We need a test rig for the personal aircraft we want to sell later: an open, single-seat electric multirotor that lifts one person on small ducted fans. Our controls people need to hover it with a pilot aboard, and backers want to see that happen. We'll build one this year. Treat it as a mid-priced prototype: spend where a life hangs on it and keep the rest plain.

It carries a pilot of up to 90 kg, low over a paved pad on dry days, held by our 14 mm tether ropes. I want thrust of at least 1.25 times the all-up weight, and a minute and a half of hover with a quarter of the charge left. It has to turn on the spot as well as lean. Empty, it stays under 190 kg so that eight of us can carry it, and it must stand in a test pen 2.8 m square. No single failure of a motor, a battery or the control electronics may bring it down. Touching down at 1 m/s mustn't hurt the pilot, and if the craft tips over, the pilot's head mustn't carry it. A helper standing beside it must be able to cut all the power with one hand.

We're a small machining and prototype shop. Nobody here is qualified to weld aluminium, and there's no money for moulds for a single craft.

The designer's answer:

**How much lift, and how many fans**

At the limits the craft weighs 190 + 90 = 280 kg, so it needs 280 × 9.81 × 1.25 = 3,430 N. I choose a 90 mm rotor on a bought 4.5 kW outrunner motor. I estimate 60 N from it at 39,200 rpm and 0.93 N m, which is 3.8 kW at the shaft. With the fans leaning 10 degrees, each lifts 59.1 N. That asks for 58.1 fans, so I take sixty, in four groups of fifteen.

My mass budget is 149 kg. The pieces as detailed add up to about 161 kg, and cables bring that to about 166 kg, so I check lift at 256 kg with the pilot.

Two more cases load the structure. A 1 m/s landing stopped over 35 mm of foam gives the pilot 1/(2 × 0.035) = 14 m/s², or about 2.5 g with gravity. The frame stops on rubber feet, over perhaps 6 mm, so I allow it 10 g. A slow tip-over may put the whole 2.5 kN on the roll bar, and I allow half as much sideways.

**Fans round the pilot, not under**

At a pitch of 174 x 172 mm sixty fans cover 1.8 m². A platform under the pilot would fit the pen, but a floor 0.9 m square would cover nearly half of its intakes. The fans therefore go on four decks around a cell that is 900 mm square inside.

Two diagonal arms would meet under the seat. Four 2.4 m beams crossed like a hash sign leave the middle open and give every deck a beam at each side. One pair lies on the other, so no beam is notched; the price is that neighbouring decks differ by 50 mm in height.

The beams are 50 x 50 x 2 mm tube in 6061-T6. A deck lifts 15 × 59.1 = 886 N, and the nearer beam takes 471 N of it, 0.43 m beyond the crossing. That is 203 N m on a drilled section of 4,530 mm³: 45 MPa, against about 240 MPa at yield. In a 10 g landing a deck of some 30 kg makes about 150 MPa there.

**A frame without welds**

All tubes are sawn, drilled in a jig, powder coated and joined with M10 bolts. A bolt would crush a 2 mm wall, so a turned aluminium sleeve is bonded in wherever a bolt clamps both walls of a tube. The sleeve sets the torque: 20 N m gives about 10 kN, or 183 MPa on its chamfered end. Where two bolts cross inside a post at rail height, they pass 8 mm above and below the rail's middle, which leaves 1.2 mm between sleeves.

**Turning on the spot**

Level decks with half the rotors reversed could yaw only by motor torque: a tenth of full torque on sixty fans is 5.6 N m, and it takes two kinds of rotor. I cant the decks 10 degrees instead. This costs 1.5% of the lift, and every fan then pushes inward with 17% of its thrust. Speeding the rows at one end of each deck by a tenth of full thrust and slowing those at the other gives 13 N m. All the rotors are alike.

The lanes for the controllers push the rows 30 mm off each deck's middle. In hover that yaws the craft by 13 N m. The swirl left in the jets takes back about 10, and throttle trim the rest.

**Standing a flat deck on level beams**

Each deck is 4 mm 6061-T6, laser cut, with its small holes drilled and tapped. An angle stiffens the free inner edge. Props of four heights, printed in ASA, make the slope without machining. Plastic creeps under a bolt, so a 12 mm aluminium sleeve carries the M8 clamp past the print to the beam's lower wall. At 10 N m the clamp is about 6.3 kN, or 199 MPa on the sleeve's end. Taller blocks on four end beams hold the outer edge.

**Keeping 0.6 mm at the blade tips**

The rotor runs 0.6 mm from its duct at a tip speed of 185 m/s. A printed nylon housing would have about a fortieth of aluminium's stiffness. I turn duct, struts and motor seat from one piece of 6061-T6, so the bore and the motor's pilot share an axis, then mill the windows and the round inlet between the struts. The rotor is 7075-T6, turned, then milled from both sides. The nozzle, with nine vanes and a tail cone, is sintered in PA12, which needs no mould.

The drive is direct, and the motor's own bearings carry the 60 N. Hover needs 256 × 9.81/(60 × 0.985) = 42 N a fan, so about 0.66 N m against 0.7 rated.

**Sixty small supplies**

One common battery would have to deliver 60 × 105 = 6,300 A. Instead each fan has its own 44.4 V, 2.6 Ah pack, standing through the deck beside it in a PA12 cradle, with its own controller and fused switch. The leads are short, and a dead pack costs one fan. Hover takes 2,270 W at the shaft, or about 60 A at 85% efficiency. The plug is good for 75 A, and for 150 A at peak.

**Two channels and one stop**

Two flight controllers, each with its own receiver, battery and hub board, sit on a tray behind the seat. Either can fly the craft. Their trunks climb the rear post, run inside the rear beams, and loop from board to board along the decks' outer edges. Each board serves three fans from either channel.

A key and a guarded stop button sit on the upper front beam, in reach between the left decks. With a single contact for each channel, one that stuck would keep all sixty fans live. The stop therefore has four, two in series in each avionics battery's supply, after the key. One push takes the supply from both channels, and all sixty switches then part the packs from the controllers without software.

**The pilot's cell**

Four posts hang the floor from the beams, and the ropes tie round three of them, below the beams. Two 40 mm rails carry a bought seat, the foam cushion and a lap belt. Three posts carry a triangle of tube overhead. With 2.5 kN at the middle of its 1,096 mm span, the cross bar sees 685 N m, or 116 MPa.

The bar has to clear a very tall pilot, for whom I take 1,000 mm from seat to crown and 40 mm of helmet. Its underside is 1,101 mm above the cushion, which puts the bar 750 mm above the upper beam. Half of the 2.5 kN sideways then bends the rear post over its corner with 940 N m. A 2 mm wall would yield at about 870 N m, so this post has a 3 mm wall, which yields at about 1,200.

**Building and servicing it**

The floor, rails and posts come first, then the seat and avionics, the beams and the roll bar. Each deck is fitted out on the bench with fans already run and balanced, and lowered over its sleeves. Charged packs go in last. A pack lifts out upward once its strap and plug are undone. A fan comes off with two nozzle screws and four from below, after its leads.

**Check against the brief**

- Thrust: 60 × 59.1/(256 × 9.81) = 1.41, above 1.25 on fresh packs by calculation. At a quarter charge: to be tested.
- Hover: three quarters of 2.6 Ah at 60 A lasts 117 s, above 90 s. To be confirmed in flight.
- Payload: seat rails at 2.5 g see at most 117 MPa. The bought seat is to be tested with ballast.
- Empty mass: about 166 kg, over my budget but under 190. To be weighed.
- Pen: about 2.46 m across the hanging cables. Met.
- Turning and leaning: 13 N m of yaw; about 230 N m of roll for a tenth of full thrust. To be tested.
- Single failure: missed for some faults, and to be tested for the rest. Losing a row board stops three fans and leaves 1.34 before trim. The rangefinder and the hand-held transmitter have no twin, so both flight controllers must be set to level the craft and sink at 0.5 m/s when the signal of either is lost. That landing is to be tested too. All this covers only units that go dead. A shed blade, a burning pack, a flight controller that sends wrong commands, or a key or stop button that opens both channels by itself could still bring the craft down. How to contain the first two, how the row boards choose between channels, and how to guard against a false stop have to be worked out before release.
- Landing: about 2.5 g if the foam crushes evenly. To be tested with ballast, as are the decks at 10 g.
- Tip-over: missed. The cross bar's underside is 61 mm clear of a very tall pilot's helmet, but a lap belt won't hold a helmet below it. The tubes take 2.5 kN straight down by calculation; sideways the rear post yields at about 1.6 kN at the cross bar in bending alone. The bar lies 0.48 m ahead of the post and twists it too, which leaves about 1.5 kN, above the 1.25 kN I allow. The joints are to be tested. Shoulder straps must hold the pilot under the roll bar. Their anchor behind the shoulders has to be worked out, and so has how far they let the helmet rise.
- Power cut: one button, four contacts. One push cuts fans and electronics, even if a contact sticks. To be tested, as the helper has to reach in between two running decks with open intakes. In the air it takes away all lift. The ropes run out too flat to hold it low, so they must go steeply down to the pad and stop it at a height from which the pilot can drop unhurt, to be found with ballast. How far it can still turn on them is to be checked, and the jerk they give the posts must be calculated.
- Cost, and building it this year: not costed or scheduled. Sixty machined housings and rotors are the main worry for both, so their price and machine hours are needed before release.

The intakes have no guards, so everyone but the pilot and the helper at the stop must stay clear whenever the craft is armed, and nobody near it may wear loose cloth. Every intake must get a wire guard that keeps fingers off the blades. Its loss has to be measured on one fan: on fresh packs the thrust can spare 1 - 1.25/1.41 = 11%, but the motors' rated torque in hover allows only 1 - 0.66/0.7 = 6%, less what trim and the guards' own weight take. The motors' heat over a full hover is therefore to be measured too.

The shoulder straps, the steep ropes and the wire guards aren't in the model that follows. All three hold up its release, since each protects the pilot or the helper.

design.py (build123d, millimetres) builds the pieces and their assembly, and ends with product, the parts list, where each made piece names the folder of its shop programs. Its other words: bodies: what moves as one, the first standing still; joins: how the copies of a body hold; joints: a tree, each at 0 in the pose drawn; cables: drawn only; order: each copy with the way it comes from, and how far; show: about six seconds of the product at work; carries: the load of its use; yearly: how many are made in a year; spec: the ratings, loads, sizes and flows of such a product; drives: what moves each axis; tools: tool points with their payload; balances: it walks, flies, swims or balances. Part 1 of 2:

FILE: design.py
"""Single-seat multirotor demonstrator: a bolted tube frame with four canted decks of fifteen ducted fans."""
from math import atan2, cos, degrees, radians, sin, sqrt, tan

from build123d import *


# ---------------------------------------------------------------- frame
# The frame is laid out on its own axes a and b, which run along the beams, 45 degrees from the pilot's.
# Left and right are those of someone who faces the pilot.
FRAME_TURN = 45
TUBE = 50
TUBE_WALL = 2
REAR_POST_WALL = 3  # this post alone holds the roll bar sideways
REACH = 1200  # middle to beam tip
BEAM_AT = 475  # middle to a beam's centre line
POST_AT = BEAM_AT - TUBE
TIP_AT = REACH - TUBE / 2
HALF_WIDTH = BEAM_AT + TUBE / 2
HALF_CELL = BEAM_AT - TUBE / 2
ROLL_POST_AT = -325  # along the two rear beams
CROSS_BAR_AT = -300  # along the roll rails
CROSS_BAR_LENGTH = 1170
EYE_AT = 380  # lanyard eye, along the left roll rail
STAGGER = 8  # bolts that cross in a post pass this far above and below the rail's middle
FRAME_HOLE, M8_HOLE, M3_HOLE = 10.5, 8.4, 3.4
# Where a frame bolt passes a tube, a crush sleeve goes in from outside and is bonded in both walls
SLEEVE_HOLE, SLEEVE_BORE, SLEEVE_PLAY, LEAD_IN = 15, 11, 0.2, 0.5
GROMMET_AT, GROMMET_D, GROMMET_BORE = 360, 16, 12  # the trunk cables enter the rear beams from below

FOOT_D, FOOT_H, FOOT_RECESS = 40, 30, 23
FLOOR_T = 2
FLOOR_Z = FOOT_H + FLOOR_T
RAIL_Z = FLOOR_Z + TUBE / 2
LOWER_Z = RAIL_Z + 445
UPPER_Z = LOWER_Z + TUBE
ROLL_Z = RAIL_Z + 1195  # the cross bar clears a tall pilot's helmet
FLOOR_BOLTS = (-375, 0, 375)  # along each floor rail

SEAT_TUBE, SEAT_TUBE_WALL, SEAT_RAIL_LENGTH = 40, 2, 1140
SEAT_RAIL_AT = 300  # where a seat rail crosses a floor rail
SEAT_RAIL_X = (BEAM_AT - SEAT_RAIL_AT) / sqrt(2)
SEAT_RAIL_Y = (BEAM_AT + SEAT_RAIL_AT) / sqrt(2)
SEAT_Z = FLOOR_Z + TUBE + SEAT_TUBE
# The seat puts the centre of mass with a 90 kg pilot within 27 of the middle of the fans.
SEAT_W, SEAT_T, SEAT_FRONT, SEAT_HIP, SEAT_BACK_H, SEAT_RECLINE, SEAT_SIDE = 380, 4, -100, 210, 470, 12, 110
SEAT_BOLTS, FOOTWELL_BOLT = (-40, 110), -300  # each goes on through a spacer and carries the floor
CUSHION, CUSHION_Y = (296, 260, 50), 35
STAY_W, STAY_T, STAY_BEND_R, STAY_END, STAY_KNEE, STAY_H = 30, 4, 6, 15, 30, 330
BELT_W, BELT_T, BELT_SLOPE, BELT_SIDE, BELT_REACH, BELT_PLATE_T = 45, 2, 50, 255, 330, 3
BELT_BAR_Y, BELT_BAR_LENGTH, BELT_X = 245, 470, 215
# The switch panel is a trough on the inside of the upper front beam, clear of the knees and open to a helper between the left decks.
PANEL_AT, PANEL_L, PANEL_W, PANEL_T, PANEL_WALLS = 200, 220, 76, 2, (48, 34)
PANEL_SCREW_X, PANEL_SCREW_Z, PANEL_SCREW_D, PANEL_PILOT = 96, 40, 4.8, 3.8
STOP_D, KEY_D, GAUGE_D, STOP_L, KEY_L, GAUGE_L, PANEL_NUT_T = 22, 19, 30, 42, 30, 24, 4
STOP_X, STOP_HOLE, KEY_X, KEY_HOLE = -50, 22.3, 5, 19.2  # IEC 60947 22 mm button and a 19 mm key switch
GAUGE_X, GAUGE_HOLE = 58, 30.5

# ---------------------------------------------------------------- decks
# A deck's own axes: x up the slope from its inner edge, y across, z square to its top face.
CANT = 10
DECK_L, DECK_W = 560, 2 * HALF_WIDTH
DECK_T = 4
DECK_FROM, DECK_LIFT = 650, 1  # its inner lower edge: from the middle, and over the beam
FAN_X, FAN_PITCH_X, FANS_IN_ROW = 88, 172, 3
FAN_Y, FAN_PITCH_Y, ROWS = -378, 174, 5
ROW_Y = [FAN_Y + j * FAN_PITCH_Y for j in range(ROWS)]
LANE_Y = [y + FAN_PITCH_Y / 2 for y in ROW_Y]  # between the rows: controllers, boards, edge blocks
FAN_SPOTS = [(FAN_X + i * FAN_PITCH_X, y) for y in ROW_Y for i in range(FANS_IN_ROW)]
BLOCK_AT = [775 + k * 107 for k in range(4)]
EDGE_BLOCK_Y = LANE_Y[:-1]
EDGE_ACCESS = 13  # an edge block's lower screw goes in through this hole, and clamps the end beam's upper wall alone
BLOCK_WALL, BLOCK_BOSS, PAD_T = 2, 18, 6.5
DECK_BOLT_L = (100, 120, 140, 160)  # hexagon heads, as round heads with a drive are not sold so long
# A deck sleeve takes its bolt's clamp past the printed pad and block, down to the beam's lower wall, and pins them to the beam
DECK_SLEEVE_D, DECK_SLEEVE_BORE, BEAM_PILOT, BLOCK_HOLE = 12, 9, 12.2, 12.4
DECK_HOLE, M6_HOLE = 13.5, 6.6  # the upright sleeves pass the deck at a slant
INSERT_D, INSERT_L, INSERT_HOLE_L = 8, 12.7, 17  # the hole for an M6 heat-set insert, whose knurl is 8.7 across
RIB, RIB_T, RIB_L, RIB_BOLT_X, RIB_BOLT_PITCH = 30, 3, 890, 17, 142  # angle under the inner edge
RIB_BOLTS = [(RIB_BOLT_X, k * RIB_BOLT_PITCH) for k in range(-3, 4)]

# ---------------------------------------------------------------- fan (z from the deck's top face)
ROTOR_D, TIP_GAP = 90, 0.6
DUCT_BORE = ROTOR_D + 2 * TIP_GAP
DUCT_D, DUCT_PLAY, SPIGOT_Z = 95, 0.4, -13
FLANGE_D, FLANGE_T, MOUNT_R = 109, 5, 51.5
LIP_D, LIP_UNDER, LIP_Z = 104, 21, 29
LIP_NOSE, MOUTH_DEPTH = 1.5, 10  # a round nose and an elliptical bell mouth keep the air on the wall down to the blades' tips
CREST_R = LIP_D / 2 - LIP_NOSE
CAP_D, CAP_Z, STRUT_W, STRUT_TURN = 35, 70, 3, 45
STRUT_TOP = ((16, 61), (CREST_R, LIP_Z))  # (r, z), from the cap down to the lip
STRUT_UNDER = ((DUCT_BORE / 2, 22), (22, 46.5), (16.5, 54))  # from the bore up to the motor's seat
WINDOW_R, MOUTH_CORNER = 6, 5  # round corners beside the struts, where the bell mouth runs out
WINDOW_D = DUCT_BORE - 0.2  # keeps the cutter off the finished bore
MOUTH_SIDE = STRUT_W / 2 + 0.2  # and off the finished struts
MOUTH_FLARE = CREST_R - WINDOW_D / 2
MOTOR_Z, MOTOR_SCREW_Z, SPOT_FACE_D = 56, 60, 6
MOTOR_D, MOTOR_L, MOTOR_BASE_D, MOTOR_BASE_L = 42, 50, 32, 11
MOTOR_PCD, MOTOR_TAP_L, PILOT_D, PILOT_L = 25, 8, 12, 7  # motor face: 4 x M3 on 25 round a 12 h7 pilot
VENT_W, VENT_H = 13, 4  # four in the motor's base and four at the foot of its bell
SHAFT_D, SHAFT_END, STACK_Z = 5, 7.5, MOTOR_Z - 43
HUB_D, HUB_BORE, HUB_RECESS, SKIRT, WEB_DEPTH, WEB_T = 42, 6, 35, 5, 4, 5
BLADES, BLADE_H = 12, 12
# A blade's sections: radius, chord, angle to the plane of the rotor, camber angle, thickness, radius of the nose and of the tail
BLADE_ROOT, BLADE_TIP = (20, 13, 63, 32, 2.6, 0.4, 0.25), (46, 15.5, 32, 10, 0.7, 0.25, 0.2)
HUB_L = BLADE_H + 2 * SKIRT
ROTOR_Z = MOTOR_Z - MOTOR_L - 0.5 - HUB_L / 2  # its middle
WEB_Z = ROTOR_Z + HUB_L / 2 - WEB_DEPTH
PEG_D, PEG_R = 4, 10
NOZZLE_L, NOZZLE_WALL, SOCKET_L, EAR_W = 56, 1.4, 11, 10
CONE_TIP_Z, CONE_TIP_D, CONE_DRAIN = -100, 18, 9
CONE_GAP = 1.5  # from the rotor's hub to the tail cone
VANES, VANE_FROM, VANE_L, VANE_LEAN = 9, 17, 24, 5

# ---------------------------------------------------------------- each fan's supply
PACK_X = FAN_PITCH_X / 2
PACK_D, PACK_W, PACK_H, PACK_TOP = 44, 52, 145, 36
PACK_SWELL, PACK_PLAY = 6, 1  # room for a pouch pack's tolerance and swelling; the pocket narrows to the play at its foot
CRADLE_WALL, CRADLE_FLOOR, CRADLE_SLOT = 2, 3, (18, 84)
CRADLE_H = PACK_H - PACK_TOP - DECK_T + CRADLE_FLOOR
CRADLE_EARS, CRADLE_EAR_T = ((17, 35), (-17, -35)), 4
STRAP_W, STRAP_T, STRAP_ROOM, KEEPER_W = 20, 1.5, 3, 14
POCKET = (PACK_D + PACK_SWELL, PACK_W + 2 * STRAP_T + PACK_PLAY)
WINDOW_CLEAR = 1  # the deck's cut edge stands back behind the cradle's wall, off the cells
ESC_AT, ESC_L, ESC_W, ESC_H, SWITCH_H = (-12, FAN_PITCH_Y / 2), 70, 36, 17, 8
TIE_X, TIE_W, TIE_T, SLOT_W = (-22, 22), 4.6, 1.2, 4
PLUG_L, PLUG_W, PLUG_T = 52, 25, 13  # AS150U pair
PLUG_AT, PLUG_TURN, PLUG_RISE = (80, 56, 48), -65, 16
THROTTLE_Y, LACE_GAP = ESC_AT[1] + 25.5, 8  # the throttle leads run along a row, laced down through pairs of holes
PCB_T, BOARD_CORNER = 1.6, 2
ROW_BOARD, ROW_BOARD_X, ROW_BOARD_HOLES, SPACER_H = (70, 46), 516, ((-31, 0), (31, 0)), 7
# Sockets on the row board: one for each fan; and for each of the two channels, one on either side.
ROW_FAN_PINS, ROW_BUS_X, ROW_BUS_Y = ((-24, 17), (-17, 0), (-24, -17)), (10, 25), 17

# ---------------------------------------------------------------- avionics: two channels side by side, on a tray behind the seat
TRAY, TRAY_Y, TRAY_T, TRAY_BOLTS = (290, 264), 398, 2, (290, 480)
TRAY_Z = SEAT_Z + TRAY_T
HUB_BOARD, HUB_AT = (90, 70), (52, 488)
STANDOFF_D, STANDOFF_L = 4.2, 10  # M3 self-clinching standoff
HUB_HOLES = [(i * 40, j * 30) for i in (-1, 1) for j in (-1, 1)]
HUB_PINS = {"pack": (-26, -27), "computer": (12, -28), "panel": (-38, 0)}
HUB_BUS_PINS = ((27, 28), (9, 28), (-9, 28), (-27, 28))  # one for each deck
COMPUTER, COMPUTER_AT, DAMPER_T = (46, 84, 16), (36, 375), 6
RECEIVER, RECEIVER_AT = (22, 34, 10), (36, 295)
RANGER, RANGER_AT, RANGER_WINDOW = (20, 36, 16), (0, 295), (14, 28)
AVIONICS_PACK, AVIONICS_PACK_AT = (35, 105, 24), (82, 328)
AVIONICS_PLUG, AVIONICS_PLUG_Y = (21, 10, 5), 412  # XT30 pair

WASHER_T = {6: 1.6, 8: 1.6, 10: 2}
BIG_WASHER_T = 2
UP = (Align.CENTER, Align.CENTER, Align.MIN)
DOWN = (Align.CENTER, Align.CENTER, Align.MAX)
SLOPE = tan(radians(CANT))


def under_deck(u):
    """Height of a deck's underside over its beams, u from the middle of the craft."""
    return DECK_LIFT + (u - DECK_FROM) * SLOPE


def over_pad(u):
    """Height of a wedge pad's top over its beam."""
    return under_deck(u) + DECK_T / cos(radians(CANT)) + PAD_T


def along_deck(u):
    """The deck's own x of the point of its underside that lies u from the middle of the craft."""
    return (u - DECK_FROM) / cos(radians(CANT))


# ================================================================ tubes
def upright(xs, d=SLEEVE_HOLE, walls="both"):
    """Holes drilled up through a lying tube: x, offset from the middle, axis, diameter, and the walls pierced (both, near or far)."""
    return [(x, 0, "Z", d, walls) for x in xs]


def level(xs, offset=0, d=SLEEVE_HOLE, walls="both"):
    return [(x, offset, "Y", d, walls) for x in xs]


def both(*xs):
    return [side * x for x in xs for side in (-1, 1)]


def pair(spot):
    """A spot on the right, and its mirror image: left first."""
    return [(x, spot[1]) for x in both(spot[0])]


def post_holes(z_a, z_b):
    """A post's x is the height: its own Z holes take the bolts along a, its Y holes those along b."""
    return upright(z_a) + level(z_b)


BEAM_HOLES = (upright(both(BEAM_AT)) + upright(both(TIP_AT), FRAME_HOLE, "near") + level(both(POST_AT))
              + upright(both(*BLOCK_AT), M8_HOLE, "near") + upright(both(*BLOCK_AT), BEAM_PILOT, "far"))
PANEL_PILOTS = level([x - PANEL_AT for x in both(PANEL_SCREW_X)], PANEL_SCREW_Z - TUBE / 2, PANEL_PILOT, "far")  # in both front beams, for either hand
ROLL_RAIL_HOLES = level([ROLL_POST_AT]) + upright([CROSS_BAR_AT])
CROSS_BAR_X, CROSS_BAR_Y = (BEAM_AT - CROSS_BAR_AT) / sqrt(2), (BEAM_AT + CROSS_BAR_AT) / sqrt(2)
ROLL_TOP = ROLL_Z + TUBE / 2

# name: side, wall, from x, to x, holes
TUBES = {
    "front beam": (TUBE, TUBE_WALL, -REACH, REACH, BEAM_HOLES + PANEL_PILOTS),
    "rear beam": (TUBE, TUBE_WALL, -REACH, REACH, BEAM_HOLES + level([ROLL_POST_AT]) + upright([GROMMET_AT], GROMMET_D, "near")),
    "end beam": (TUBE, TUBE_WALL, -HALF_WIDTH, HALF_WIDTH, upright(both(BEAM_AT)) + upright(EDGE_BLOCK_Y, EDGE_ACCESS, "near") + upright(EDGE_BLOCK_Y, M6_HOLE, "far")),
    "floor rail": (TUBE, TUBE_WALL, -HALF_CELL, HALF_CELL, level(both(POST_AT), STAGGER) + upright([*FLOOR_BOLTS, SEAT_RAIL_AT])),
    "short post": (TUBE, TUBE_WALL, FLOOR_Z, UPPER_Z + TUBE / 2, post_holes([RAIL_Z + STAGGER, UPPER_Z], [RAIL_Z - STAGGER, LOWER_Z])),
    "rear post": (TUBE, REAR_POST_WALL, FLOOR_Z, ROLL_TOP, post_holes([RAIL_Z + STAGGER, UPPER_Z, ROLL_Z + STAGGER], [RAIL_Z - STAGGER, LOWER_Z, ROLL_Z - STAGGER])),
    "left roll post": (TUBE, TUBE_WALL, LOWER_Z - TUBE / 2, ROLL_TOP, post_holes([], [LOWER_Z, ROLL_Z])),
    "right roll post": (TUBE, TUBE_WALL, UPPER_Z - TUBE / 2, ROLL_TOP, post_holes([UPPER_Z, ROLL_Z], [])),
    "left roll rail": (TUBE, TUBE_WALL, ROLL_POST_AT - TUBE / 2, HALF_CELL, ROLL_RAIL_HOLES + level([POST_AT], -STAGGER) + upright([EYE_AT])),
    "right roll rail": (TUBE, TUBE_WALL, ROLL_POST_AT - TUBE / 2, HALF_CELL, ROLL_RAIL_HOLES + level([POST_AT], STAGGER)),
    "cross bar": (TUBE, TUBE_WALL, -CROSS_BAR_LENGTH / 2, CROSS_BAR_LENGTH / 2, upright(both(CROSS_BAR_X))),
    "belt bar": (TUBE, TUBE_WALL, -BELT_BAR_LENGTH / 2, BELT_BAR_LENGTH / 2, upright(both(SEAT_RAIL_X, BELT_X))),
    "seat rail": (SEAT_TUBE, SEAT_TUBE_WALL, -SEAT_RAIL_LENGTH / 2, SEAT_RAIL_LENGTH / 2, upright([*both(SEAT_RAIL_Y), FOOTWELL_BOLT, *SEAT_BOLTS, BELT_BAR_Y, *TRAY_BOLTS])),
}


def drill_face(side, x, offset, axis, walls):
    """Where a tube's hole starts, with z into the tube."""
    way = -1 if walls == "far" else 1
    return Plane((x, offset, -way * side / 2), z_dir=(0, 0, way)) if axis == "Z" else Plane((x, -way * side / 2, offset), z_dir=(0, way, 0))


def tube(name):
    """A length of square tube along x, drilled from below (Z) and from the side (Y)."""
    side, wall, start, end, holes = TUBES[name]
    with BuildPart() as part:
        with BuildSketch(Plane.YZ.offset(start)):
            Rectangle(side, side)
            Rectangle(side - 2 * wall, side - 2 * wall, mode=Mode.SUBTRACT)
        extrude(amount=end - start)
        for x, offset, axis, d, walls in holes:
            with Locations(drill_face(side, x, offset, axis, walls)):
                Cylinder(d / 2, side if walls == "both" else side / 2, align=UP, mode=Mode.SUBTRACT)
    return part.part


def make_front_beam():
    return tube("front beam")


def make_rear_beam():
    return tube("rear beam")


def make_end_beam():
    return tube("end beam")


def make_floor_rail():
    return tube("floor rail")


def make_short_post():
    return tube("short post")


def make_rear_post():
    return tube("rear post")


def make_left_roll_post():
    return tube("left roll post")


def make_right_roll_post():
    return tube("right roll post")


def make_left_roll_rail():
    return tube("left roll rail")


def make_right_roll_rail():
    return tube("right roll rail")


def make_cross_bar():
    return tube("cross bar")


def make_seat_rail():
    return tube("seat rail")


def make_belt_bar():
    return tube("belt bar")


def make_deck_rib():
    """Stiffens a deck's free inner edge between the beams. z = 0 lies on the deck's underside, and z points away from it."""
    with BuildPart() as rib:
        with BuildSketch(Plane.YZ):
            Polygon((0, 0), (RIB, 0), (RIB, RIB_T), (RIB_T, RIB_T), (RIB_T, RIB), (0, RIB), align=None)
        extrude(amount=RIB_L / 2, both=True)
        with Locations(*[(along, across) for across, along in RIB_BOLTS]):
            Hole(M6_HOLE / 2)
    return rib.part


# name: outside, bore, length. The bonded ones end flush; the deck's end a tenth under the pad, which the washer nips before it lands on them.
SLEEVES = {
    "long sleeve": (SLEEVE_HOLE - SLEEVE_PLAY, SLEEVE_BORE, TUBE),
    "short sleeve": (SLEEVE_HOLE - SLEEVE_PLAY, SLEEVE_BORE, SEAT_TUBE),
    "floor spacer": (20, SLEEVE_BORE - 1, TUBE),
    **{f"deck sleeve {size}": (DECK_SLEEVE_D, DECK_SLEEVE_BORE, round(TUBE - TUBE_WALL + over_pad(u) - 0.1, 1)) for size, u in zip("abcd", BLOCK_AT)},
}


def sleeve(name):
    """A length of round tube, with a lead-in at its upper end."""
    outside, bore, length = SLEEVES[name]
    with BuildPart() as part:
        Cylinder(outside / 2, length, align=UP)
        chamfer(part.edges().sort_by(Axis.Z)[-1], LEAD_IN)
        Hole(bore / 2)
    return part.part


def make_long_sleeve():
    return sleeve("long sleeve")


def make_short_sleeve():
    return sleeve("short sleeve")


def make_floor_spacer():
    return sleeve("floor spacer")


def make_deck_sleeve_a():
    return sleeve("deck sleeve a")


def make_deck_sleeve_b():
    return sleeve("deck sleeve b")


def make_deck_sleeve_c():
    return sleeve("deck sleeve c")


def make_deck_sleeve_d():
    return sleeve("deck sleeve d")


# ================================================================ sheet pieces
FRAME = Rot(0, 0, FRAME_TURN)
FLOOR_SPOTS = [(FRAME * Rot(0, 0, 90 * k) * Pos(BEAM_AT, along)).position for k in range(4) for along in FLOOR_BOLTS]
SEAT_RAIL_SPOTS = [(x, y) for y in (*both(SEAT_RAIL_Y), BELT_BAR_Y) for x in both(SEAT_RAIL_X)]
SPACER_SPOTS = [(x, y) for y in (FOOTWELL_BOLT, *SEAT_BOLTS) for x in both(SEAT_RAIL_X)]
TRAY_SPOTS = [(x, y) for y in TRAY_BOLTS for x in both(SEAT_RAIL_X)]
BELT_SPOTS = pair((BELT_X, BELT_BAR_Y))
STANDOFF_SPOTS = [(x + dx, y + dy) for x, y in pair(HUB_AT) for dx, dy in HUB_HOLES]


def make_floor():
    with BuildPart() as floor:
        with BuildSketch() as sheet:
            for turn in (FRAME_TURN, -FRAME_TURN):  # notched at the corners, where the rails end
                Rectangle(2 * HALF_WIDTH, 2 * HALF_CELL, rotation=turn)
            fillet(sheet.vertices(), 3)
            with Locations(*FLOOR_SPOTS, *SPACER_SPOTS):
                Circle(M8_HOLE / 2, mode=Mode.SUBTRACT)
            with Locations(*SEAT_RAIL_SPOTS, *BELT_SPOTS):
                Circle(FRAME_HOLE / 2, mode=Mode.SUBTRACT)
            with Locations(RANGER_AT):
                RectangleRounded(*[size + 10 for size in RANGER_WINDOW], 3, mode=Mode.SUBTRACT)
        extrude(amount=FLOOR_T)
    return floor.part


def make_avionics_tray():
    """Bridges the seat rails, so that the inertial sensors ride on the frame, where no foot treads."""
    with BuildPart() as tray:
        with BuildSketch():
            with Locations((0, TRAY_Y)):
                RectangleRounded(*TRAY, 10)
            with Locations(*TRAY_SPOTS):
                Circle(M8_HOLE / 2, mode=Mode.SUBTRACT)
            with Locations(RANGER_AT):
                RectangleRounded(*RANGER_WINDOW, 3, mode=Mode.SUBTRACT)
            with Locations(*pair(AVIONICS_PACK_AT)), GridLocations(AVIONICS_PACK[0] + SLOT_W, 0, 2, 1):
                RectangleRounded(SLOT_W, STRAP_W + 0.3, 0.2, mode=Mode.SUBTRACT)
        extrude(amount=TRAY_T)
        with Locations(*STANDOFF_SPOTS):
            Hole(STANDOFF_D / 2)
    return tray.part


PANEL_HOLES = ((STOP_X, STOP_HOLE), (KEY_X, KEY_HOLE), (GAUGE_X, GAUGE_HOLE))
# The middle line of the trough, as (y, z).
PANEL_LINE = [(PANEL_T / 2, PANEL_WALLS[0]), (PANEL_T / 2, PANEL_T / 2), (PANEL_W - PANEL_T / 2, PANEL_T / 2), (PANEL_W - PANEL_T / 2, PANEL_WALLS[1])]


def make_switch_panel():
    """Its walls stand over the key and the stop. y = 0 lies on the beam."""
    with BuildPart() as panel:
        with BuildLine(Plane.YZ):
            FilletPolyline(*PANEL_LINE, radius=1.5 * PANEL_T)
        with BuildSketch(Plane.XY.offset(PANEL_WALLS[0])), Locations((0, PANEL_T / 2)):
            Rectangle(PANEL_L, PANEL_T)
        sweep()
        fillet(panel.edges().filter_by(Axis.Y).filter_by_position(Axis.Z, PANEL_WALLS[1] - 1, PANEL_WALLS[0] + 1), 5)
        for x, d in PANEL_HOLES:
            with Locations((x, PANEL_W / 2)):
                Hole(d / 2)
        with Locations(Plane.XZ), Locations(*pair((PANEL_SCREW_X, PANEL_SCREW_Z))):
            Hole((PANEL_SCREW_D + 0.5) / 2)
    return panel.part


# The stay's bolt on the seat's back: z points into the seat, x up the back.
BACK_BOLT = Pos(0, SEAT_HIP + STAY_H * tan(radians(SEAT_RECLINE)), STAY_H) * Rot(0, 0, 90) * Rot(0, SEAT_RECLINE - 90, 0)
# The middle line of a stay, as (forward, up) from its foot's hole: foot's end, two knees, pad's end.
STAY_LINE = [(-STAY_END, STAY_T / 2), (STAY_KNEE, STAY_T / 2),
             *[(TRAY_BOLTS[1] - p.Y, p.Z - TRAY_T) for p in ((BACK_BOLT * Pos(x, 0, -STAY_T / 2)).position for x in (-STAY_KNEE, STAY_END))]]


def make_seat_stay():
    """Props the seat's back from a seat rail. x points forward."""
    hole = Pos(0, 0, -TRAY_T) * Rot(0, 0, 90) * Pos(0, -TRAY_BOLTS[1]) * BACK_BOLT
    with BuildPart() as stay:
        with BuildLine(Plane.XZ):
            FilletPolyline(*STAY_LINE, radius=STAY_BEND_R + STAY_T / 2)
        with BuildSketch(Plane.YZ.offset(-STAY_END)), Locations((0, STAY_T / 2)):
            Rectangle(STAY_W, STAY_T)
        sweep()
        with Locations(Pos(0, 0, STAY_T), hole):
            Hole(M8_HOLE / 2, 2 * STAY_T)
    return stay.part


def on_circle(radius, count, start):
    return [(radius * cos(radians(start + 360 * k / count)), radius * sin(radians(start + 360 * k / count))) for k in range(count)]


MOUNTS, NOZZLE_MOUNTS, MOTOR_MOUNTS = on_circle(MOUNT_R, 4, STRUT_TURN), on_circle(MOUNT_R, 2, 90), on_circle(MOTOR_PCD / 2, 4, STRUT_TURN + 45)
LACE_SPOTS = [(x + PACK_X, y + THROTTLE_Y) for n, (x, y) in enumerate(FAN_SPOTS) if n % FANS_IN_ROW < FANS_IN_ROW - 1]
DECK_DRILLS = [(x + dx, y + dy) for x, y in FAN_SPOTS for dx, dy in MOUNTS + NOZZLE_MOUNTS] + [(x, y + dy) for x, y in LACE_SPOTS for dy in both(LACE_GAP / 2)]
DECK_TAPS = [(x + PACK_X + dx, y + dy) for x, y in FAN_SPOTS for dx, dy in CRADLE_EARS] + [(ROW_BOARD_X + dx, y + dy) for y in LANE_Y for dx, dy in ROW_BOARD_HOLES]


def fan_cutouts():
    """One fan's openings in the deck: the housing's seat, the pack's window and four slots for the controller's ties."""
    with BuildSketch() as cutouts:
        Circle((DUCT_D + DUCT_PLAY) / 2)
        with Locations((PACK_X, 0)):
            RectangleRounded(POCKET[0] + 2 * WINDOW_CLEAR, POCKET[1] + WINDOW_CLEAR, 2)
        with Locations(ESC_AT), GridLocations(TIE_X[1] - TIE_X[0], ESC_W + SLOT_W, 2, 2):
            SlotOverall(TIE_W + SLOT_W, SLOT_W)
    return cutouts.sketch


def deck_outline():
    """All that the laser cuts in a deck."""
    cutouts = fan_cutouts()
    with BuildSketch() as outline:
        with Locations((DECK_L / 2, 0)):
            RectangleRounded(DECK_L, DECK_W, 2)
        with Locations(*FAN_SPOTS):
            add(cutouts, mode=Mode.SUBTRACT)
        with Locations(*[(along_deck(u) + DECK_T / 2 * SLOPE, y) for u in BLOCK_AT for y in both(BEAM_AT)]):
            Circle(DECK_HOLE / 2, mode=Mode.SUBTRACT)
        with Locations(*[(along_deck(TIP_AT), y) for y in EDGE_BLOCK_Y], *RIB_BOLTS):
            Circle(M6_HOLE / 2, mode=Mode.SUBTRACT)
    return outline.sketch


def make_deck():
    outline = deck_outline()
    with BuildPart() as deck:
        extrude(outline, amount=DECK_T, dir=(0, 0, -1))
        with Locations(*DECK_DRILLS):
            Hole(M3_HOLE / 2)
        with Locations(*DECK_TAPS):
            Hole(3 / 2)  # M3
    return deck.part


# ================================================================ machined pieces
def window(inner=CAP_D / 2):
    """The opening between the two struts that lie along x and y."""
    with BuildSketch() as opening:
        Circle(WINDOW_D / 2)
        Circle(inner, mode=Mode.SUBTRACT)
        with Locations((STRUT_W / 2, STRUT_W / 2)):
            Rectangle(DUCT_BORE, DUCT_BORE, align=Align.MIN, mode=Mode.INTERSECT)
        fillet(opening.vertices(), WINDOW_R)
    return opening.sketch


def bell_mouth():
    """What is taken off the lip between those two struts."""
    throat, low, inner, outer = WINDOW_D / 2, LIP_Z - MOUTH_DEPTH, MOTOR_D / 2, FLANGE_D / 2
    with BuildPart() as mouth:
        with BuildSketch(Plane.XZ):
            Polygon((inner, FLANGE_T), (throat, FLANGE_T), (throat, low), (CREST_R, LIP_Z), (outer, LIP_Z), (outer, MOTOR_Z), (inner, MOTOR_Z), align=None)
            with Locations((CREST_R, low)):
                Ellipse(MOUTH_FLARE, MOUTH_DEPTH, mode=Mode.SUBTRACT)
        revolve(axis=Axis.Z, revolution_arc=90)
        with Locations((MOUTH_SIDE, MOUTH_SIDE)):
            Box(outer, outer, CAP_Z, align=Align.MIN, mode=Mode.INTERSECT)
        sides = mouth.faces().filter_by(Axis.X) + mouth.faces().filter_by(Axis.Y)
        fillet(sides.edges().filter_by(lambda e: FLANGE_T + 1 < e.center().Z < LIP_Z + 1 and max(e.center().X, e.center().Y) > inner), MOUTH_CORNER)
    return mouth.part


def make_fan_housing():
    """Duct, inlet lip, four struts and the motor's cap in one piece, so that the motor's pilot and the bore share an axis. The intake has no guard."""
    # With its motor it bears 410 N a mm sideways at the blades. It whirls at 16,000 rpm, passed on the ground, and next far above full speed.
    bore, wall, lip, flange, pilot = DUCT_BORE / 2, DUCT_D / 2, LIP_D / 2, FLANGE_D / 2, PILOT_D / 2
    opening, mouth = window(), bell_mouth()
    with BuildPart() as housing:
        with BuildSketch(Plane.XZ):
            with BuildLine():
                TangentArc((0, CAP_Z), STRUT_TOP[0], tangent=(1, 0))
                Line(*STRUT_TOP)
                nose = TangentArc(STRUT_TOP[1], (lip, LIP_Z - LIP_NOSE), tangent=(1, 0))
                Polyline(nose @ 1, (lip, LIP_UNDER), (wall, LIP_UNDER), (wall, FLANGE_T), (flange, FLANGE_T), (flange, 0), (wall, 0),
                         (wall, SPIGOT_Z + LEAD_IN), (wall - LEAD_IN, SPIGOT_Z), (bore, SPIGOT_Z), *STRUT_UNDER, (STRUT_UNDER[-1][0], MOTOR_Z),
                         (pilot + LEAD_IN, MOTOR_Z), (pilot, MOTOR_Z + LEAD_IN), (pilot, MOTOR_Z + PILOT_L), (0, MOTOR_Z + PILOT_L), (0, CAP_Z))
            make_face()
        revolve(axis=Axis.Z)
        with BuildSketch(Plane.XY.offset(FLANGE_T)), PolarLocations(0, 4, STRUT_TURN):
            add(opening)
        extrude(amount=CAP_Z, mode=Mode.SUBTRACT)
        with PolarLocations(0, 4, STRUT_TURN):
            add(mouth, mode=Mode.SUBTRACT)
        with Locations((0, 0, CAP_Z)), Locations(*MOTOR_MOUNTS):
            CounterBoreHole(M3_HOLE / 2, SPOT_FACE_D / 2, CAP_Z - MOTOR_SCREW_Z, CAP_Z - MOTOR_Z)
        with Locations(*MOUNTS, *NOZZLE_MOUNTS):
            Cylinder(3 / 2, FLANGE_T, align=UP, mode=Mode.SUBTRACT)  # M3
    return housing.part


def aerofoil(radius, chord, angle, camber, thick, nose, tail):
    """A double circular arc section of the blade that points along x: back, tail, face and nose, in turn."""
    def blend(end, round_r, side):
        """Where the back (side 1) or the face (-1) runs into the nose (end -1) or the tail (1)."""
        slope = 2 * atan2(side * sag + thick / 2 - round_r, chord / 2)
        return end * (chord / 2 - round_r + round_r * sin(slope)), side * round_r * cos(slope)

    sag = chord / 2 * tan(radians(camber / 4))
    plane = Plane((radius, 0, 0), x_dir=(0, cos(radians(angle)), -sin(radians(angle))), z_dir=(1, 0, 0))
    points = [blend(-1, nose, 1), (0, sag + thick / 2), blend(1, tail, 1), (chord / 2, 0), blend(1, tail, -1), (0, sag - thick / 2), blend(-1, nose, -1), (-chord / 2, 0), blend(-1, nose, 1)]
    return [Edge.make_three_point_arc(*map(plane.from_local_coords, points[k:k + 3])) for k in (0, 2, 4, 6)]


def make_rotor():
    """Twelve twisted, tapered blades, with gaps between them that a cutter passes; seen from above it runs clockwise. z = 0 is its middle."""
    # The blades flap at 3,350 Hz: a quarter over the four struts' wakes at full speed, and under twice those and the nine vanes' at any speed that flies.
    # The web lies off the middle: upside down, the shaft ends inside it and the nut can't start.
    seat, sections = WEB_Z - ROTOR_Z, [Face(Wire(aerofoil(*section))) for section in (BLADE_ROOT, BLADE_TIP)]
    with BuildPart() as blade:
        loft(sections, ruled=True)
        Cylinder(ROTOR_D / 2, HUB_L, rotation=(0, 0, 180), mode=Mode.INTERSECT)
    with BuildPart() as rotor:
        Cylinder(HUB_D / 2, HUB_L, rotation=(0, 0, 180 / BLADES))
        with PolarLocations(0, BLADES):
            add(blade.part)
        with Locations((0, 0, seat)):
            Cylinder(HUB_RECESS / 2, HUB_L, align=UP, mode=Mode.SUBTRACT)
            CounterSinkHole(HUB_BORE / 2, HUB_BORE / 2 + LEAD_IN, counter_sink_angle=90)
        with Locations((0, 0, seat - WEB_T)):
            Cylinder(HUB_RECESS / 2, HUB_L, align=DOWN, mode=Mode.SUBTRACT)
        with PolarLocations(PEG_R, 2):  # for the motor's drive pegs
            Hole(PEG_D / 2)
    return rotor.part


# ================================================================ printed pieces
def make_nozzle():
    """Slips over the housing's spigot, on two screws of its own, and takes three quarters of the swirl out of the jet. z = 0 is the deck's underside."""
    bore, hub, top, tip = DUCT_BORE / 2, HUB_D / 2, ROTOR_Z - HUB_L / 2 - CONE_GAP + DECK_T, CONE_TIP_Z + DECK_T
    neck, socket = -VANE_FROM - VANE_L - 2, (DUCT_D + DUCT_PLAY) / 2
    with BuildPart() as vane:
        with BuildSketch(Plane.YZ.offset(hub - 1)):
            with BuildLine():
                ThreePointArc((VANE_LEAN, -VANE_FROM), (VANE_LEAN / 4, -VANE_FROM - VANE_L / 2), (0, -VANE_FROM - VANE_L))
                offset(amount=NOZZLE_WALL / 2)
            make_face()
        extrude(amount=bore - hub + 2)
        Cylinder(bore + NOZZLE_WALL / 2, NOZZLE_L, rotation=(0, 0, 180), align=DOWN, mode=Mode.INTERSECT)
    with BuildPart() as nozzle:
        with BuildSketch():
            Circle(socket + NOZZLE_WALL + LEAD_IN)
            SlotCenterToCenter(2 * MOUNT_R, EAR_W, rotation=90)
            Circle(bore, mode=Mode.SUBTRACT)
        extrude(amount=-SOCKET_L)
        Cylinder(socket, -SPIGOT_Z - DECK_T + DUCT_PLAY / 2, align=DOWN, mode=Mode.SUBTRACT)
        Cone(socket, socket + LEAD_IN, LEAD_IN, align=DOWN, mode=Mode.SUBTRACT)
        with Locations(*NOZZLE_MOUNTS):
            Hole(M3_HOLE / 2)
        with PolarLocations(MOUNT_R, 4, STRUT_TURN):  # clear of the heads of the housing's screws
            Box(12, 7, 4, align=DOWN, mode=Mode.SUBTRACT)
        with BuildSketch(Plane.XY.offset(-SOCKET_L)):
            Circle(bore + NOZZLE_WALL)
            Circle(bore, mode=Mode.SUBTRACT)
        extrude(amount=SOCKET_L - NOZZLE_L)
        with BuildSketch(Plane.XZ):  # hollow tail cone, which drains at its tip
            with BuildLine():
                Polyline((hub, neck), (hub, top), (hub - NOZZLE_WALL, top), (hub - NOZZLE_WALL, neck))
                inside = TangentArc((hub - NOZZLE_WALL, neck), (CONE_TIP_D / 2 - NOZZLE_WALL, tip + 4), tangent=(0, -1))
                outside = TangentArc((hub, neck), (CONE_TIP_D / 2, tip + 3), tangent=(0, -1))
                Polyline(inside @ 1, (CONE_DRAIN / 2, tip + 2), (CONE_DRAIN / 2, tip), (CONE_TIP_D / 2 - 2.5, tip), outside @ 1)
            make_face()
        revolve(axis=Axis.Z)
        with PolarLocations(0, VANES, 10):
            add(vane.part)
    return nozzle.part


def make_cradle():
    """Hangs under the deck and carries one pack. The strap runs inside its rim, down its open sides and through a keeper under its floor. z = 0 is the deck's underside."""
    (deep, wide), taper, floor = POCKET, (PACK_SWELL - PACK_PLAY) / 2, CRADLE_FLOOR - CRADLE_H
    with BuildPart() as cradle:
        Box(deep + 2 * CRADLE_WALL, wide + 2 * CRADLE_WALL, CRADLE_H, align=DOWN)
        chamfer(cradle.edges().filter_by(Axis.X).group_by(Axis.Z)[0], 2)
        with BuildSketch():
            for x, y in CRADLE_EARS:
                with Locations((x, y * 0.9)):
                    SlotCenterToCenter(abs(y) * 0.2, 10, rotation=90)
        extrude(amount=-CRADLE_EAR_T)
        with BuildSketch(Plane.XZ):
            side = [(deep / 2 + 0.5, 0), (deep / 2, -1), (deep / 2, floor + 3 * taper), (deep / 2 - taper, floor)]
            Polygon(*[(-x, z) for x, z in side], *reversed(side), align=None)
        extrude(amount=wide / 2, both=True, mode=Mode.SUBTRACT)
        with Locations((0, 0, -KEEPER_W)), GridLocations(0, PACK_W + 10, 1, 2):
            Box(STRAP_W + 2, 10, CRADLE_H, align=DOWN, mode=Mode.SUBTRACT)
        with Locations((0, 0, -CRADLE_H)):
            Box(STRAP_W + 2 + 2 * CRADLE_WALL, KEEPER_W, STRAP_ROOM + CRADLE_WALL, align=DOWN)
            Box(STRAP_W + 2, KEEPER_W, STRAP_ROOM, align=DOWN, mode=Mode.SUBTRACT)
        with BuildSketch(Plane.YZ), Locations((0, -CRADLE_H / 2 + 2)):
            SlotOverall(CRADLE_SLOT[1], CRADLE_SLOT[0], rotation=90)
        extrude(amount=deep, both=True, mode=Mode.SUBTRACT)
        with Locations(*CRADLE_EARS):
            Hole(M3_HOLE / 2)
    return cradle.part


def block(height, hole=0):
    """A ribbed prop between beam and deck, its top cut to the cant. x points outward."""
    with BuildPart() as part:
        with BuildSketch():
            RectangleRounded(TUBE, TUBE, 1)
            Rectangle(TUBE - 2 * BLOCK_WALL, TUBE - 2 * BLOCK_WALL, mode=Mode.SUBTRACT)
            Rectangle(TUBE - BLOCK_WALL, BLOCK_WALL)
            Rectangle(BLOCK_WALL, TUBE - BLOCK_WALL)
            Circle(BLOCK_BOSS / 2)
            if hole:
                Circle(hole / 2, mode=Mode.SUBTRACT)
        extrude(amount=height + TUBE)
        split(bisect_by=Plane(Pos(0, 0, height) * Rot(0, -CANT, 0)), keep=Keep.BOTTOM)
    return part.part


def make_side_block_a():
    return block(under_deck(BLOCK_AT[0]), BLOCK_HOLE)


def make_side_block_b():
    return block(under_deck(BLOCK_AT[1]), BLOCK_HOLE)


def make_side_block_c():
    return block(under_deck(BLOCK_AT[2]), BLOCK_HOLE)


def make_side_block_d():
    return block(under_deck(BLOCK_AT[3]), BLOCK_HOLE)


def make_edge_block():
    """Stands on the end beam, with an insert at each end."""
    height = under_deck(TIP_AT) + TUBE
    body = block(height)
    with BuildPart() as part:
        add(body)
        with Locations(Pos(0, 0, height) * Rot(0, -CANT, 0), Rot(180, 0, 0)):
            Hole(INSERT_D / 2, INSERT_HOLE_L)
    return part.part


def make_wedge_pad():
    """Gives the upright bolt a level seat on the canted deck. z = 0 is its top."""
    with BuildPart() as pad:
        with BuildSketch():
            RectangleRounded(TUBE, TUBE, 1)
            Circle(BLOCK_HOLE / 2, mode=Mode.SUBTRACT)
        extrude(amount=-2 * PAD_T)
        split(bisect_by=Plane(Pos(0, 0, -PAD_T) * Rot(0, -CANT, 0)), keep=Keep.TOP)
    return pad.part


# ================================================================ circuit boards
def bare_board(size, holes):
    with BuildPart() as board:
        with BuildSketch():
            RectangleRounded(*size, BOARD_CORNER)
            with Locations(*holes):
                Circle(3.2 / 2, mode=Mode.SUBTRACT)
        extrude(amount=PCB_T)
    return board.part


def make_row_board():
    return bare_board(ROW_BOARD, ROW_BOARD_HOLES)


def make_hub_board():
    return bare_board(HUB_BOARD, HUB_HOLES)


# ================================================================ bought units
def make_motor_stator():
    """The motor's pilot, vented base, bearing tube and wound stack. The rotor's suction draws air in here, over the windings and out of the bell."""
    skirt, pilot, shaft = MOTOR_Z - MOTOR_BASE_L, PILOT_D / 2 - 0.01, SHAFT_D / 2 + 0.02
    with BuildPart() as stator:
        with BuildSketch(Plane.XZ):
            Polygon((shaft, MOTOR_Z + 3), (pilot, MOTOR_Z + 3), (pilot, MOTOR_Z), (MOTOR_BASE_D / 2, MOTOR_Z), (MOTOR_BASE_D / 2, MOTOR_Z - 3), (MOTOR_D / 2 - 1, skirt + 1), (MOTOR_D / 2 - 1, skirt),
                    (10, skirt), (10, skirt - 4), (15, skirt - 4), (15, STACK_Z), (shaft, STACK_Z), align=None)
        revolve(axis=Axis.Z)
        with Locations((0, 0, skirt)), PolarLocations(MOTOR_D / 2, 4, STRUT_TURN):
            Box(MOTOR_D - 21, VENT_W, VENT_H, align=UP, mode=Mode.SUBTRACT)
        with Locations((0, 0, MOTOR_Z)), Locations(*MOTOR_MOUNTS):
            Hole(3 / 2, MOTOR_TAP_L)
    return stator.part


def make_motor_bell():
    """The motor's vented magnet bell and shaft, with the rotor's seat, two drive pegs and an M5 end."""
    rim, end, spigot, tip = MOTOR_Z - MOTOR_BASE_L - 0.5, MOTOR_Z - MOTOR_L, WEB_Z - WEB_T + 1, WEB_Z - WEB_T - SHAFT_END
    with BuildPart() as bell:
        with BuildSketch(Plane.XZ):
            Polygon((0, MOTOR_Z), (SHAFT_D / 2, MOTOR_Z), (SHAFT_D / 2, STACK_Z - 0.1), (4, STACK_Z - 0.1), (4, end + 3), (15.5, end + 3), (15.5, rim), (MOTOR_D / 2, rim), (MOTOR_D / 2, end),
                    (14, end), (14, WEB_Z), (HUB_BORE / 2 - 0.01, WEB_Z), (HUB_BORE / 2 - 0.01, spigot), (SHAFT_D / 2, spigot), (SHAFT_D / 2, tip), (0, tip), align=None)
        revolve(axis=Axis.Z)
        with Locations((0, 0, WEB_Z)), PolarLocations(PEG_R, 2):
            Cylinder(PEG_D / 2 - 0.05, WEB_T - 1, align=DOWN)
        with Locations((0, 0, end + 3)), PolarLocations(MOTOR_D / 2, 4):
            Box(MOTOR_D - 21, VENT_W, VENT_H, align=UP, mode=Mode.SUBTRACT)
    return bell.part


def make_power_switch():
    """Lies flat on the deck, which cools it, under the speed controller."""
    with BuildPart() as switch:
        Box(ESC_L, ESC_W, SWITCH_H, align=UP)
        chamfer(switch.edges().filter_by(Axis.Z), 2)
    return switch.part


def make_controller():
    """Speed controller: a finned case, its phase leads at -x and its supply at +x."""
    with BuildPart() as esc:
        Box(ESC_L, ESC_W, ESC_H, align=UP)
        with Locations((0, 0, ESC_H)), GridLocations(0, 6, 1, 5):
            Box(ESC_L, 3, 4, align=DOWN, mode=Mode.SUBTRACT)
    return esc.part


def make_pack():
    """Bare pouch cells in a sleeve, with the socket for the balancing charger on top."""
    with BuildPart() as pack:
        Box(PACK_D, PACK_W, PACK_H, align=DOWN)
        chamfer(pack.edges().filter_by(Axis.Z), 2)
        with Locations((6 - PACK_D / 2, 0)):
            Box(6, 35, 6, align=UP)
    return pack.part


def make_plug(long=PLUG_L, wide=PLUG_W, thick=PLUG_T):
    """A mated pair, keyed by its two cut corners."""
    with BuildPart() as plug:
        Box(long, wide, thick)
        chamfer(plug.edges().filter_by(Axis.X).group_by(Axis.Y)[0], 0.3 * thick)
    return plug.part


def make_grommet():
    """z = 0 is the outside of the tube's wall."""
    bore, waist = GROMMET_BORE / 2, GROMMET_D / 2
    with BuildPart() as grommet:
        with BuildSketch(Plane.XZ):
            Polygon((bore, -2), (waist + 2, -2), (waist + 2, 0), (waist, 0), (waist, TUBE_WALL), (waist + 0.7, TUBE_WALL), (waist - 0.5, TUBE_WALL + 2), (bore, TUBE_WALL + 2), align=None)
        revolve(axis=Axis.Z)
    return grommet.part


def band(wide, high, breadth, thick):
    """A closed strap about x round a rectangle that hangs from z = 0, with its buckle on top."""
    with BuildPart() as part:
        with BuildSketch(Plane.YZ), Locations((0, -high / 2)):
            Rectangle(wide + 2 * thick, high + 2 * thick)
            Rectangle(wide, high, mode=Mode.SUBTRACT)
        extrude(amount=breadth / 2, both=True)
        with Locations((0, 5 - wide / 2, thick)):
            Box(breadth + 2, 7, 3, align=UP)
    return part.part


def make_tie():
    return band(ESC_W, ESC_H + SWITCH_H + DECK_T, TIE_W, TIE_T)


def make_pack_strap():
    return band(PACK_W, PACK_H + CRADLE_FLOOR, STRAP_W, STRAP_T)


def make_avionics_strap():
    return band(AVIONICS_PACK[0], AVIONICS_PACK[2] + TRAY_T, STRAP_W, STRAP_T)


def case(size, corner=3):
    with BuildPart() as part:
        Box(*size, align=UP)
        fillet(part.edges().filter_by(Axis.Z), corner)
    return part.part


def make_seat():
    """A moulded bucket with side bolsters. z = 0 is its underside."""
    lean = tan(radians(SEAT_RECLINE))
    top = (SEAT_HIP + SEAT_BACK_H * lean, SEAT_BACK_H)
    with BuildPart() as seat:
        for inset, mode in ((0, Mode.ADD), (SEAT_T, Mode.SUBTRACT)):
            with BuildPart(mode=mode) as tub:
                with BuildSketch(Plane.YZ):
                    Polygon((SEAT_FRONT - inset, inset), (SEAT_HIP - inset + inset * lean, inset), (top[0] - inset + inset * lean, top[1] + inset), (SEAT_FRONT - inset, top[1] + inset), align=None)
                extrude(amount=SEAT_W / 2 - inset, both=True)
                fillet(tub.edges().filter_by(lambda e: e.center().Y > SEAT_FRONT and e.center().Z < SEAT_BACK_H - 1), 36 - inset)
        with BuildSketch(Plane.YZ) as opening:
            Polygon((SEAT_FRONT - 10, 20), (SEAT_FRONT + 50, SEAT_SIDE), (SEAT_HIP - SEAT_SIDE + 10, SEAT_SIDE + 20), (top[0] - 90, top[1] - 90), (top[0] - 10, top[1] + 10), (SEAT_FRONT - 10, top[1] + 10), align=None)
            fillet(opening.vertices().filter_by_position(Axis.Y, SEAT_SIDE - 1, top[1] - 1), 70)
        extrude(amount=SEAT_W, both=True, mode=Mode.SUBTRACT)
        with Locations(*[(x, y) for x in both(SEAT_RAIL_X) for y in SEAT_BOLTS], *[Pos(x, 0) * BACK_BOLT for x in both(SEAT_RAIL_X)]):
            Cylinder(M8_HOLE / 2, 4 * SEAT_T, mode=Mode.SUBTRACT)
    return seat.part


def make_cushion():
    """Slow foam that gives 35 mm under a hard landing; it covers the seat's bolts."""
    with BuildPart() as cushion:
        with BuildSketch(), Locations((0, CUSHION_Y)):
            RectangleRounded(*CUSHION[:2], 25)
        extrude(amount=CUSHION[2])
        chamfer(cushion.edges().group_by(Axis.Z)[-1], 8)
        with Locations(*[(x, y) for x in both(SEAT_RAIL_X) for y in SEAT_BOLTS]):
            Cylinder(14, 8, align=UP, mode=Mode.SUBTRACT)
    return cushion.part

def make_lap_belt():
    """Webbing with a buckle, which pulls down and back from the hips to an angle plate on each end of the belt bar, outside the seat."""
    side, ear = SEAT_W / 2 + 4.5, 40
    slant = Plane((0, 0, ear / 2), x_dir=(1, 0, 0), z_dir=(0, -sin(radians(BELT_SLOPE)), -cos(radians(BELT_SLOPE))))
    with BuildPart() as belt:
        with BuildLine(slant):
            half = [(side, 0), (side, BELT_SIDE), (side - 85, BELT_REACH)]
            FilletPolyline(*half, *[(-x, y) for x, y in reversed(half)], radius=40)
        with BuildSketch(Plane(slant.from_local_coords(half[0]), x_dir=(1, 0, 0), z_dir=slant.y_dir)):
            Rectangle(BELT_T, BELT_W)
        sweep()
        with Locations(slant), Locations((0, BELT_REACH)):
            Box(70, 14, BELT_W + 10)
        with GridLocations(2 * side, 0, 2, 1):
            Box(BELT_PLATE_T, BELT_W, ear, align=UP)
        with GridLocations(2 * BELT_X, 0, 2, 1):
            Box(2 * (BELT_X - side), BELT_W, BELT_PLATE_T, align=UP)
            Hole(FRAME_HOLE / 2, 2 * BELT_PLATE_T)
    return belt.part


def make_transmitter():
    """The pilot's two-stick radio, with a grip at each side."""
    with BuildPart() as radio:
        with BuildSketch():
            RectangleRounded(160, 80, 22)
            with Locations((-56, 32), (56, 32)):
                SlotOverall(80, 46, rotation=90)
        extrude(amount=42)
        fillet(radio.edges().group_by(Axis.Z)[-1], 8)
        with Locations((0, -4, 42)), GridLocations(88, 0, 2, 1):
            Cylinder(20, 3, align=DOWN, mode=Mode.SUBTRACT)
            with Locations((0, 0, -3)):
                Cylinder(4, 24, align=UP)
        with Locations((0, -46, 28)):
            Box(70, 14, 10)
    return radio.part


def make_stop_button():
    """A latching mushroom button, 8 mm down in its guard, with two closed contacts in series for each channel. z = 0 is the panel's face."""
    with BuildPart() as button:
        with BuildSketch(Plane.XZ):
            Polygon((0, -STOP_L), (STOP_D / 2 - 1.5, -STOP_L), (STOP_D / 2 - 1.5, -14), (STOP_D / 2, -14), (STOP_D / 2, 0), (28, 0), (28, 34), (25, 34), (25, 4), (13, 4), (13, 14), (20, 14), (20, 21), (12, 25), (0, 26), align=None)
        revolve(axis=Axis.Z)
    return button.part


def make_key_switch():
    with BuildPart() as switch:
        Cylinder(KEY_D / 2, 14, align=DOWN)
        Cylinder(KEY_D / 2 - 1, KEY_L, align=DOWN)
        Cylinder(11.5, 4, align=UP)
        Box(18, 2.5, 28, align=UP)
    return switch.part


def make_pack_gauge():
    """Shows the charge left in the weakest pack and the number of any fan that is out; it flashes red and sounds at a third."""
    with BuildPart() as gauge:
        Cylinder(GAUGE_D / 2, 14, align=DOWN)
        Cylinder(GAUGE_D / 2 - 1.5, GAUGE_L, align=DOWN)
        Cylinder(24, 9, align=UP)
        with Locations((0, 0, 9)):
            Cylinder(21, 1, align=DOWN, mode=Mode.SUBTRACT)
    return gauge.part


def panel_nut(d):
    with BuildPart() as nut:
        with BuildSketch():
            RegularPolygon(d / 2 + 2.5, 6, major_radius=False)
            Circle(d / 2, mode=Mode.SUBTRACT)
        extrude(amount=PANEL_NUT_T)
    return nut.part


def make_foot():
    with BuildPart() as foot:
        Cone(FOOT_D / 2 - 3, FOOT_D / 2, FOOT_H, align=UP)
        Cylinder(9, FOOT_RECESS, align=UP, mode=Mode.SUBTRACT)
        Hole(M8_HOLE / 2)
    return foot.part


def make_eye_nut():
    with BuildPart() as eye:
        with Locations(Pos(0, 0, 22) * Rot(90, 0, 0)):
            Torus(17.5, 5)
        Cylinder(12.5, 10, align=UP)
        Cylinder(5, 12, align=UP, mode=Mode.SUBTRACT)
        Box(60, 60, 10, align=DOWN, mode=Mode.SUBTRACT)
    return eye.part


# ================================================================ standard parts
def ring(outside, bore, high, align=UP):
    with BuildPart() as part:
        Cylinder(outside / 2, high, align=align)
        Hole(bore / 2)
    return part.part


def button_screw(d, length):
    """ISO 7380."""
    head, high, key = {3: (5.7, 1.65, 2), 6: (10.5, 3.3, 4), 8: (14, 4.4, 5), 10: (17.5, 5.5, 6)}[d]
    with BuildPart() as screw:
        with BuildSketch(Plane.XZ):
            with BuildLine():
                Polyline((key * 0.62, high), (0, high), (0, -length), (d / 2, -length), (d / 2, 0), (head / 2, 0), (head / 2, high * 0.15))
                RadiusArc((head / 2, high * 0.15), (key * 0.62, high), -head * 0.55)
            make_face()
        revolve(axis=Axis.Z)
        with BuildSketch(Plane.XY.offset(high)):
            RegularPolygon(key / 2, 6, major_radius=False)
        extrude(amount=-high * 0.55, mode=Mode.SUBTRACT)
    return screw.part


def hexagon_bolt(length):
    """ISO 4017 M8."""
    with BuildPart() as bolt:
        with BuildSketch():
            RegularPolygon(13 / 2, 6, major_radius=False)
        extrude(amount=5.3)
        Cylinder(8 / 2, length, align=DOWN)
    return bolt.part


def tapping_screw(d, length):
    """ISO 7049."""
    with BuildPart() as screw:
        Cylinder(0.95 * d, 0.83 * d, align=UP)
        fillet(screw.edges().sort_by(Axis.Z)[-1], d / 3)
        Cylinder(d / 2, length, align=DOWN)
    return screw.part


def cap_screw(length):
    """ISO 4762 M3."""
    with BuildPart() as screw:
        Cylinder(5.5 / 2, 3, align=UP)
        Cylinder(3 / 2, length, align=DOWN)
        with BuildSketch(Plane.XY.offset(3)):
            RegularPolygon(2.5 / 2, 6, major_radius=False)
        extrude(amount=-1.6, mode=Mode.SUBTRACT)
    return screw.part


def lock_nut(d):
    """ISO 7040."""
    flats, hexagon, high = {5: (8, 4.7, 6.2), 6: (10, 5.2, 7), 8: (13, 6.8, 9.2), 10: (16, 8.4, 11.4)}[d]
    with BuildPart() as nut:
        with BuildSketch():
            RegularPolygon(flats / 2, 6, major_radius=False)
        extrude(amount=hexagon)
        Cylinder(flats * 0.45, high, align=UP)
        Hole(d / 2)
    return nut.part


# ================================================================ where things lie
ON, RISE, FALL = (1, 0, 0), (0, 0, 1), (0, 0, -1)
FLIP = Rot(180, 0, 0)
ALONG_B, STANDING = Rot(0, 0, 90), Rot(0, -90, 0)
FACING_A, FACING_B = Rot(0, -90, 0), Rot(90, 0, 0)  # a bolt's head toward -a, toward -b
CORNERS = [(a, b) for a in (-1, 1) for b in (-1, 1)]

# The four bays (right rear, left rear, left front, right front): x outward, z = 0 on top of the two beams that carry it.
BAYS = [FRAME * Rot(0, 0, 90 * k) * Pos(0, 0, (UPPER_Z if k % 2 else LOWER_Z) + TUBE / 2) for k in range(4)]
DECKS = [bay * Pos(DECK_FROM, 0, DECK_LIFT) * Rot(0, -CANT, 0) * Pos(0, 0, DECK_T) for bay in BAYS]
FANS = [deck * Pos(x, y) for deck in DECKS for x, y in FAN_SPOTS]
UNDER = Pos(0, 0, -DECK_T)
ROW_BOARDS = [deck * Pos(ROW_BOARD_X, y, SPACER_H) for deck in DECKS for y in LANE_Y]
PLUG = Pos(PLUG_AT) * Rot(0, 0, PLUG_TURN) * Rot(0, -PLUG_RISE, 0)
STRUT_SLOPE = degrees(atan2(STRUT_TOP[0][1] - STRUT_TOP[1][1], STRUT_TOP[1][0] - STRUT_TOP[0][0]))
STRUT = Rot(0, 0, STRUT_TURN + 90) * Pos(STRUT_TOP[0][0], 0, STRUT_TOP[0][1]) * Rot(0, STRUT_SLOPE, 0)  # x down the strut that carries the phase leads
REAR_BEAMS = [FRAME * Pos(0, BEAM_AT, LOWER_Z), FRAME * Pos(BEAM_AT, 0, UPPER_Z) * ALONG_B]
HUBS = [Pos(x, y, SEAT_Z + STANDOFF_L) for x, y in pair(HUB_AT)]
PANEL = FRAME * Pos(-HALF_CELL, PANEL_AT, UPPER_Z - TUBE / 2) * Rot(0, 0, -90)
STOP, KEY, GAUGE = (PANEL * Pos(x, PANEL_W / 2, PANEL_T) for x, _ in PANEL_HOLES)
BEHIND_PANEL = Pos(0, 0, -PANEL_T) * FLIP


def over(places, lift):
    return [place * Pos(0, 0, lift) for place in places]


def beyond(heads, grip):
    """The faces of the work under the nuts."""
    return [head * Pos(0, 0, -grip) * FLIP for head in heads]


def on_fans(*places):
    return [fan * place for fan in FANS for place in places]


def on_tray(spot, lift=0):
    return [Pos(x, y, TRAY_Z + lift) for x, y in pair(spot)]


def side_blocks(k):
    return [bay * Pos(BLOCK_AT[k], y) for bay in BAYS for y in both(BEAM_AT)]


def pads(k):
    return over(side_blocks(k), over_pad(BLOCK_AT[k]))


EDGE_BLOCKS = [bay * Pos(TIP_AT, y, -TUBE) for bay in BAYS for y in EDGE_BLOCK_Y]
EDGE_TOPS = [deck * Pos(along_deck(TIP_AT), y) for deck in DECKS for y in EDGE_BLOCK_Y]

# Bolts: each place is the face of the work under the head, its z pointing out of the work.
RAIL_BOLTS = ([FRAME * Pos(a * HALF_CELL - TUBE, b * POST_AT, RAIL_Z + STAGGER) * FACING_A for a, b in CORNERS]
              + [FRAME * Pos(a * POST_AT, b * HALF_CELL - TUBE, RAIL_Z - STAGGER) * FACING_B for a, b in CORNERS])
BEAM_BOLTS = ([FRAME * Pos(a * POST_AT, b * HALF_CELL - TUBE, LOWER_Z) * FACING_B for a, b in CORNERS]
              + [FRAME * Pos(a * HALF_CELL - TUBE, b * POST_AT, UPPER_Z) * FACING_A for a, b in CORNERS]
              + [FRAME * Pos(a * BEAM_AT, b * BEAM_AT, UPPER_Z + TUBE / 2) for a, b in CORNERS])
ROLL_BOLTS = ([FRAME * Pos(a, HALF_CELL - TUBE, z) * FACING_B for a, z in ((ROLL_POST_AT, LOWER_Z), (ROLL_POST_AT, ROLL_Z), (POST_AT, ROLL_Z - STAGGER))]
              + [FRAME * Pos(HALF_CELL - TUBE, b, z) * FACING_A for b, z in ((ROLL_POST_AT, UPPER_Z), (ROLL_POST_AT, ROLL_Z), (POST_AT, ROLL_Z + STAGGER))]
              + [Pos(x, CROSS_BAR_Y, ROLL_TOP + TUBE) for x in both(CROSS_BAR_X)])
FRAME_BOLTS = RAIL_BOLTS + BEAM_BOLTS + ROLL_BOLTS
TIP_BOLTS = [bay * Pos(TIP_AT, y, -2 * TUBE) * FLIP for bay in BAYS for y in both(BEAM_AT)]
EYE_BOLT = FRAME * Pos(EYE_AT, BEAM_AT, ROLL_TOP)
FOOT_SPOTS = FLOOR_SPOTS[::len(FLOOR_BOLTS)]
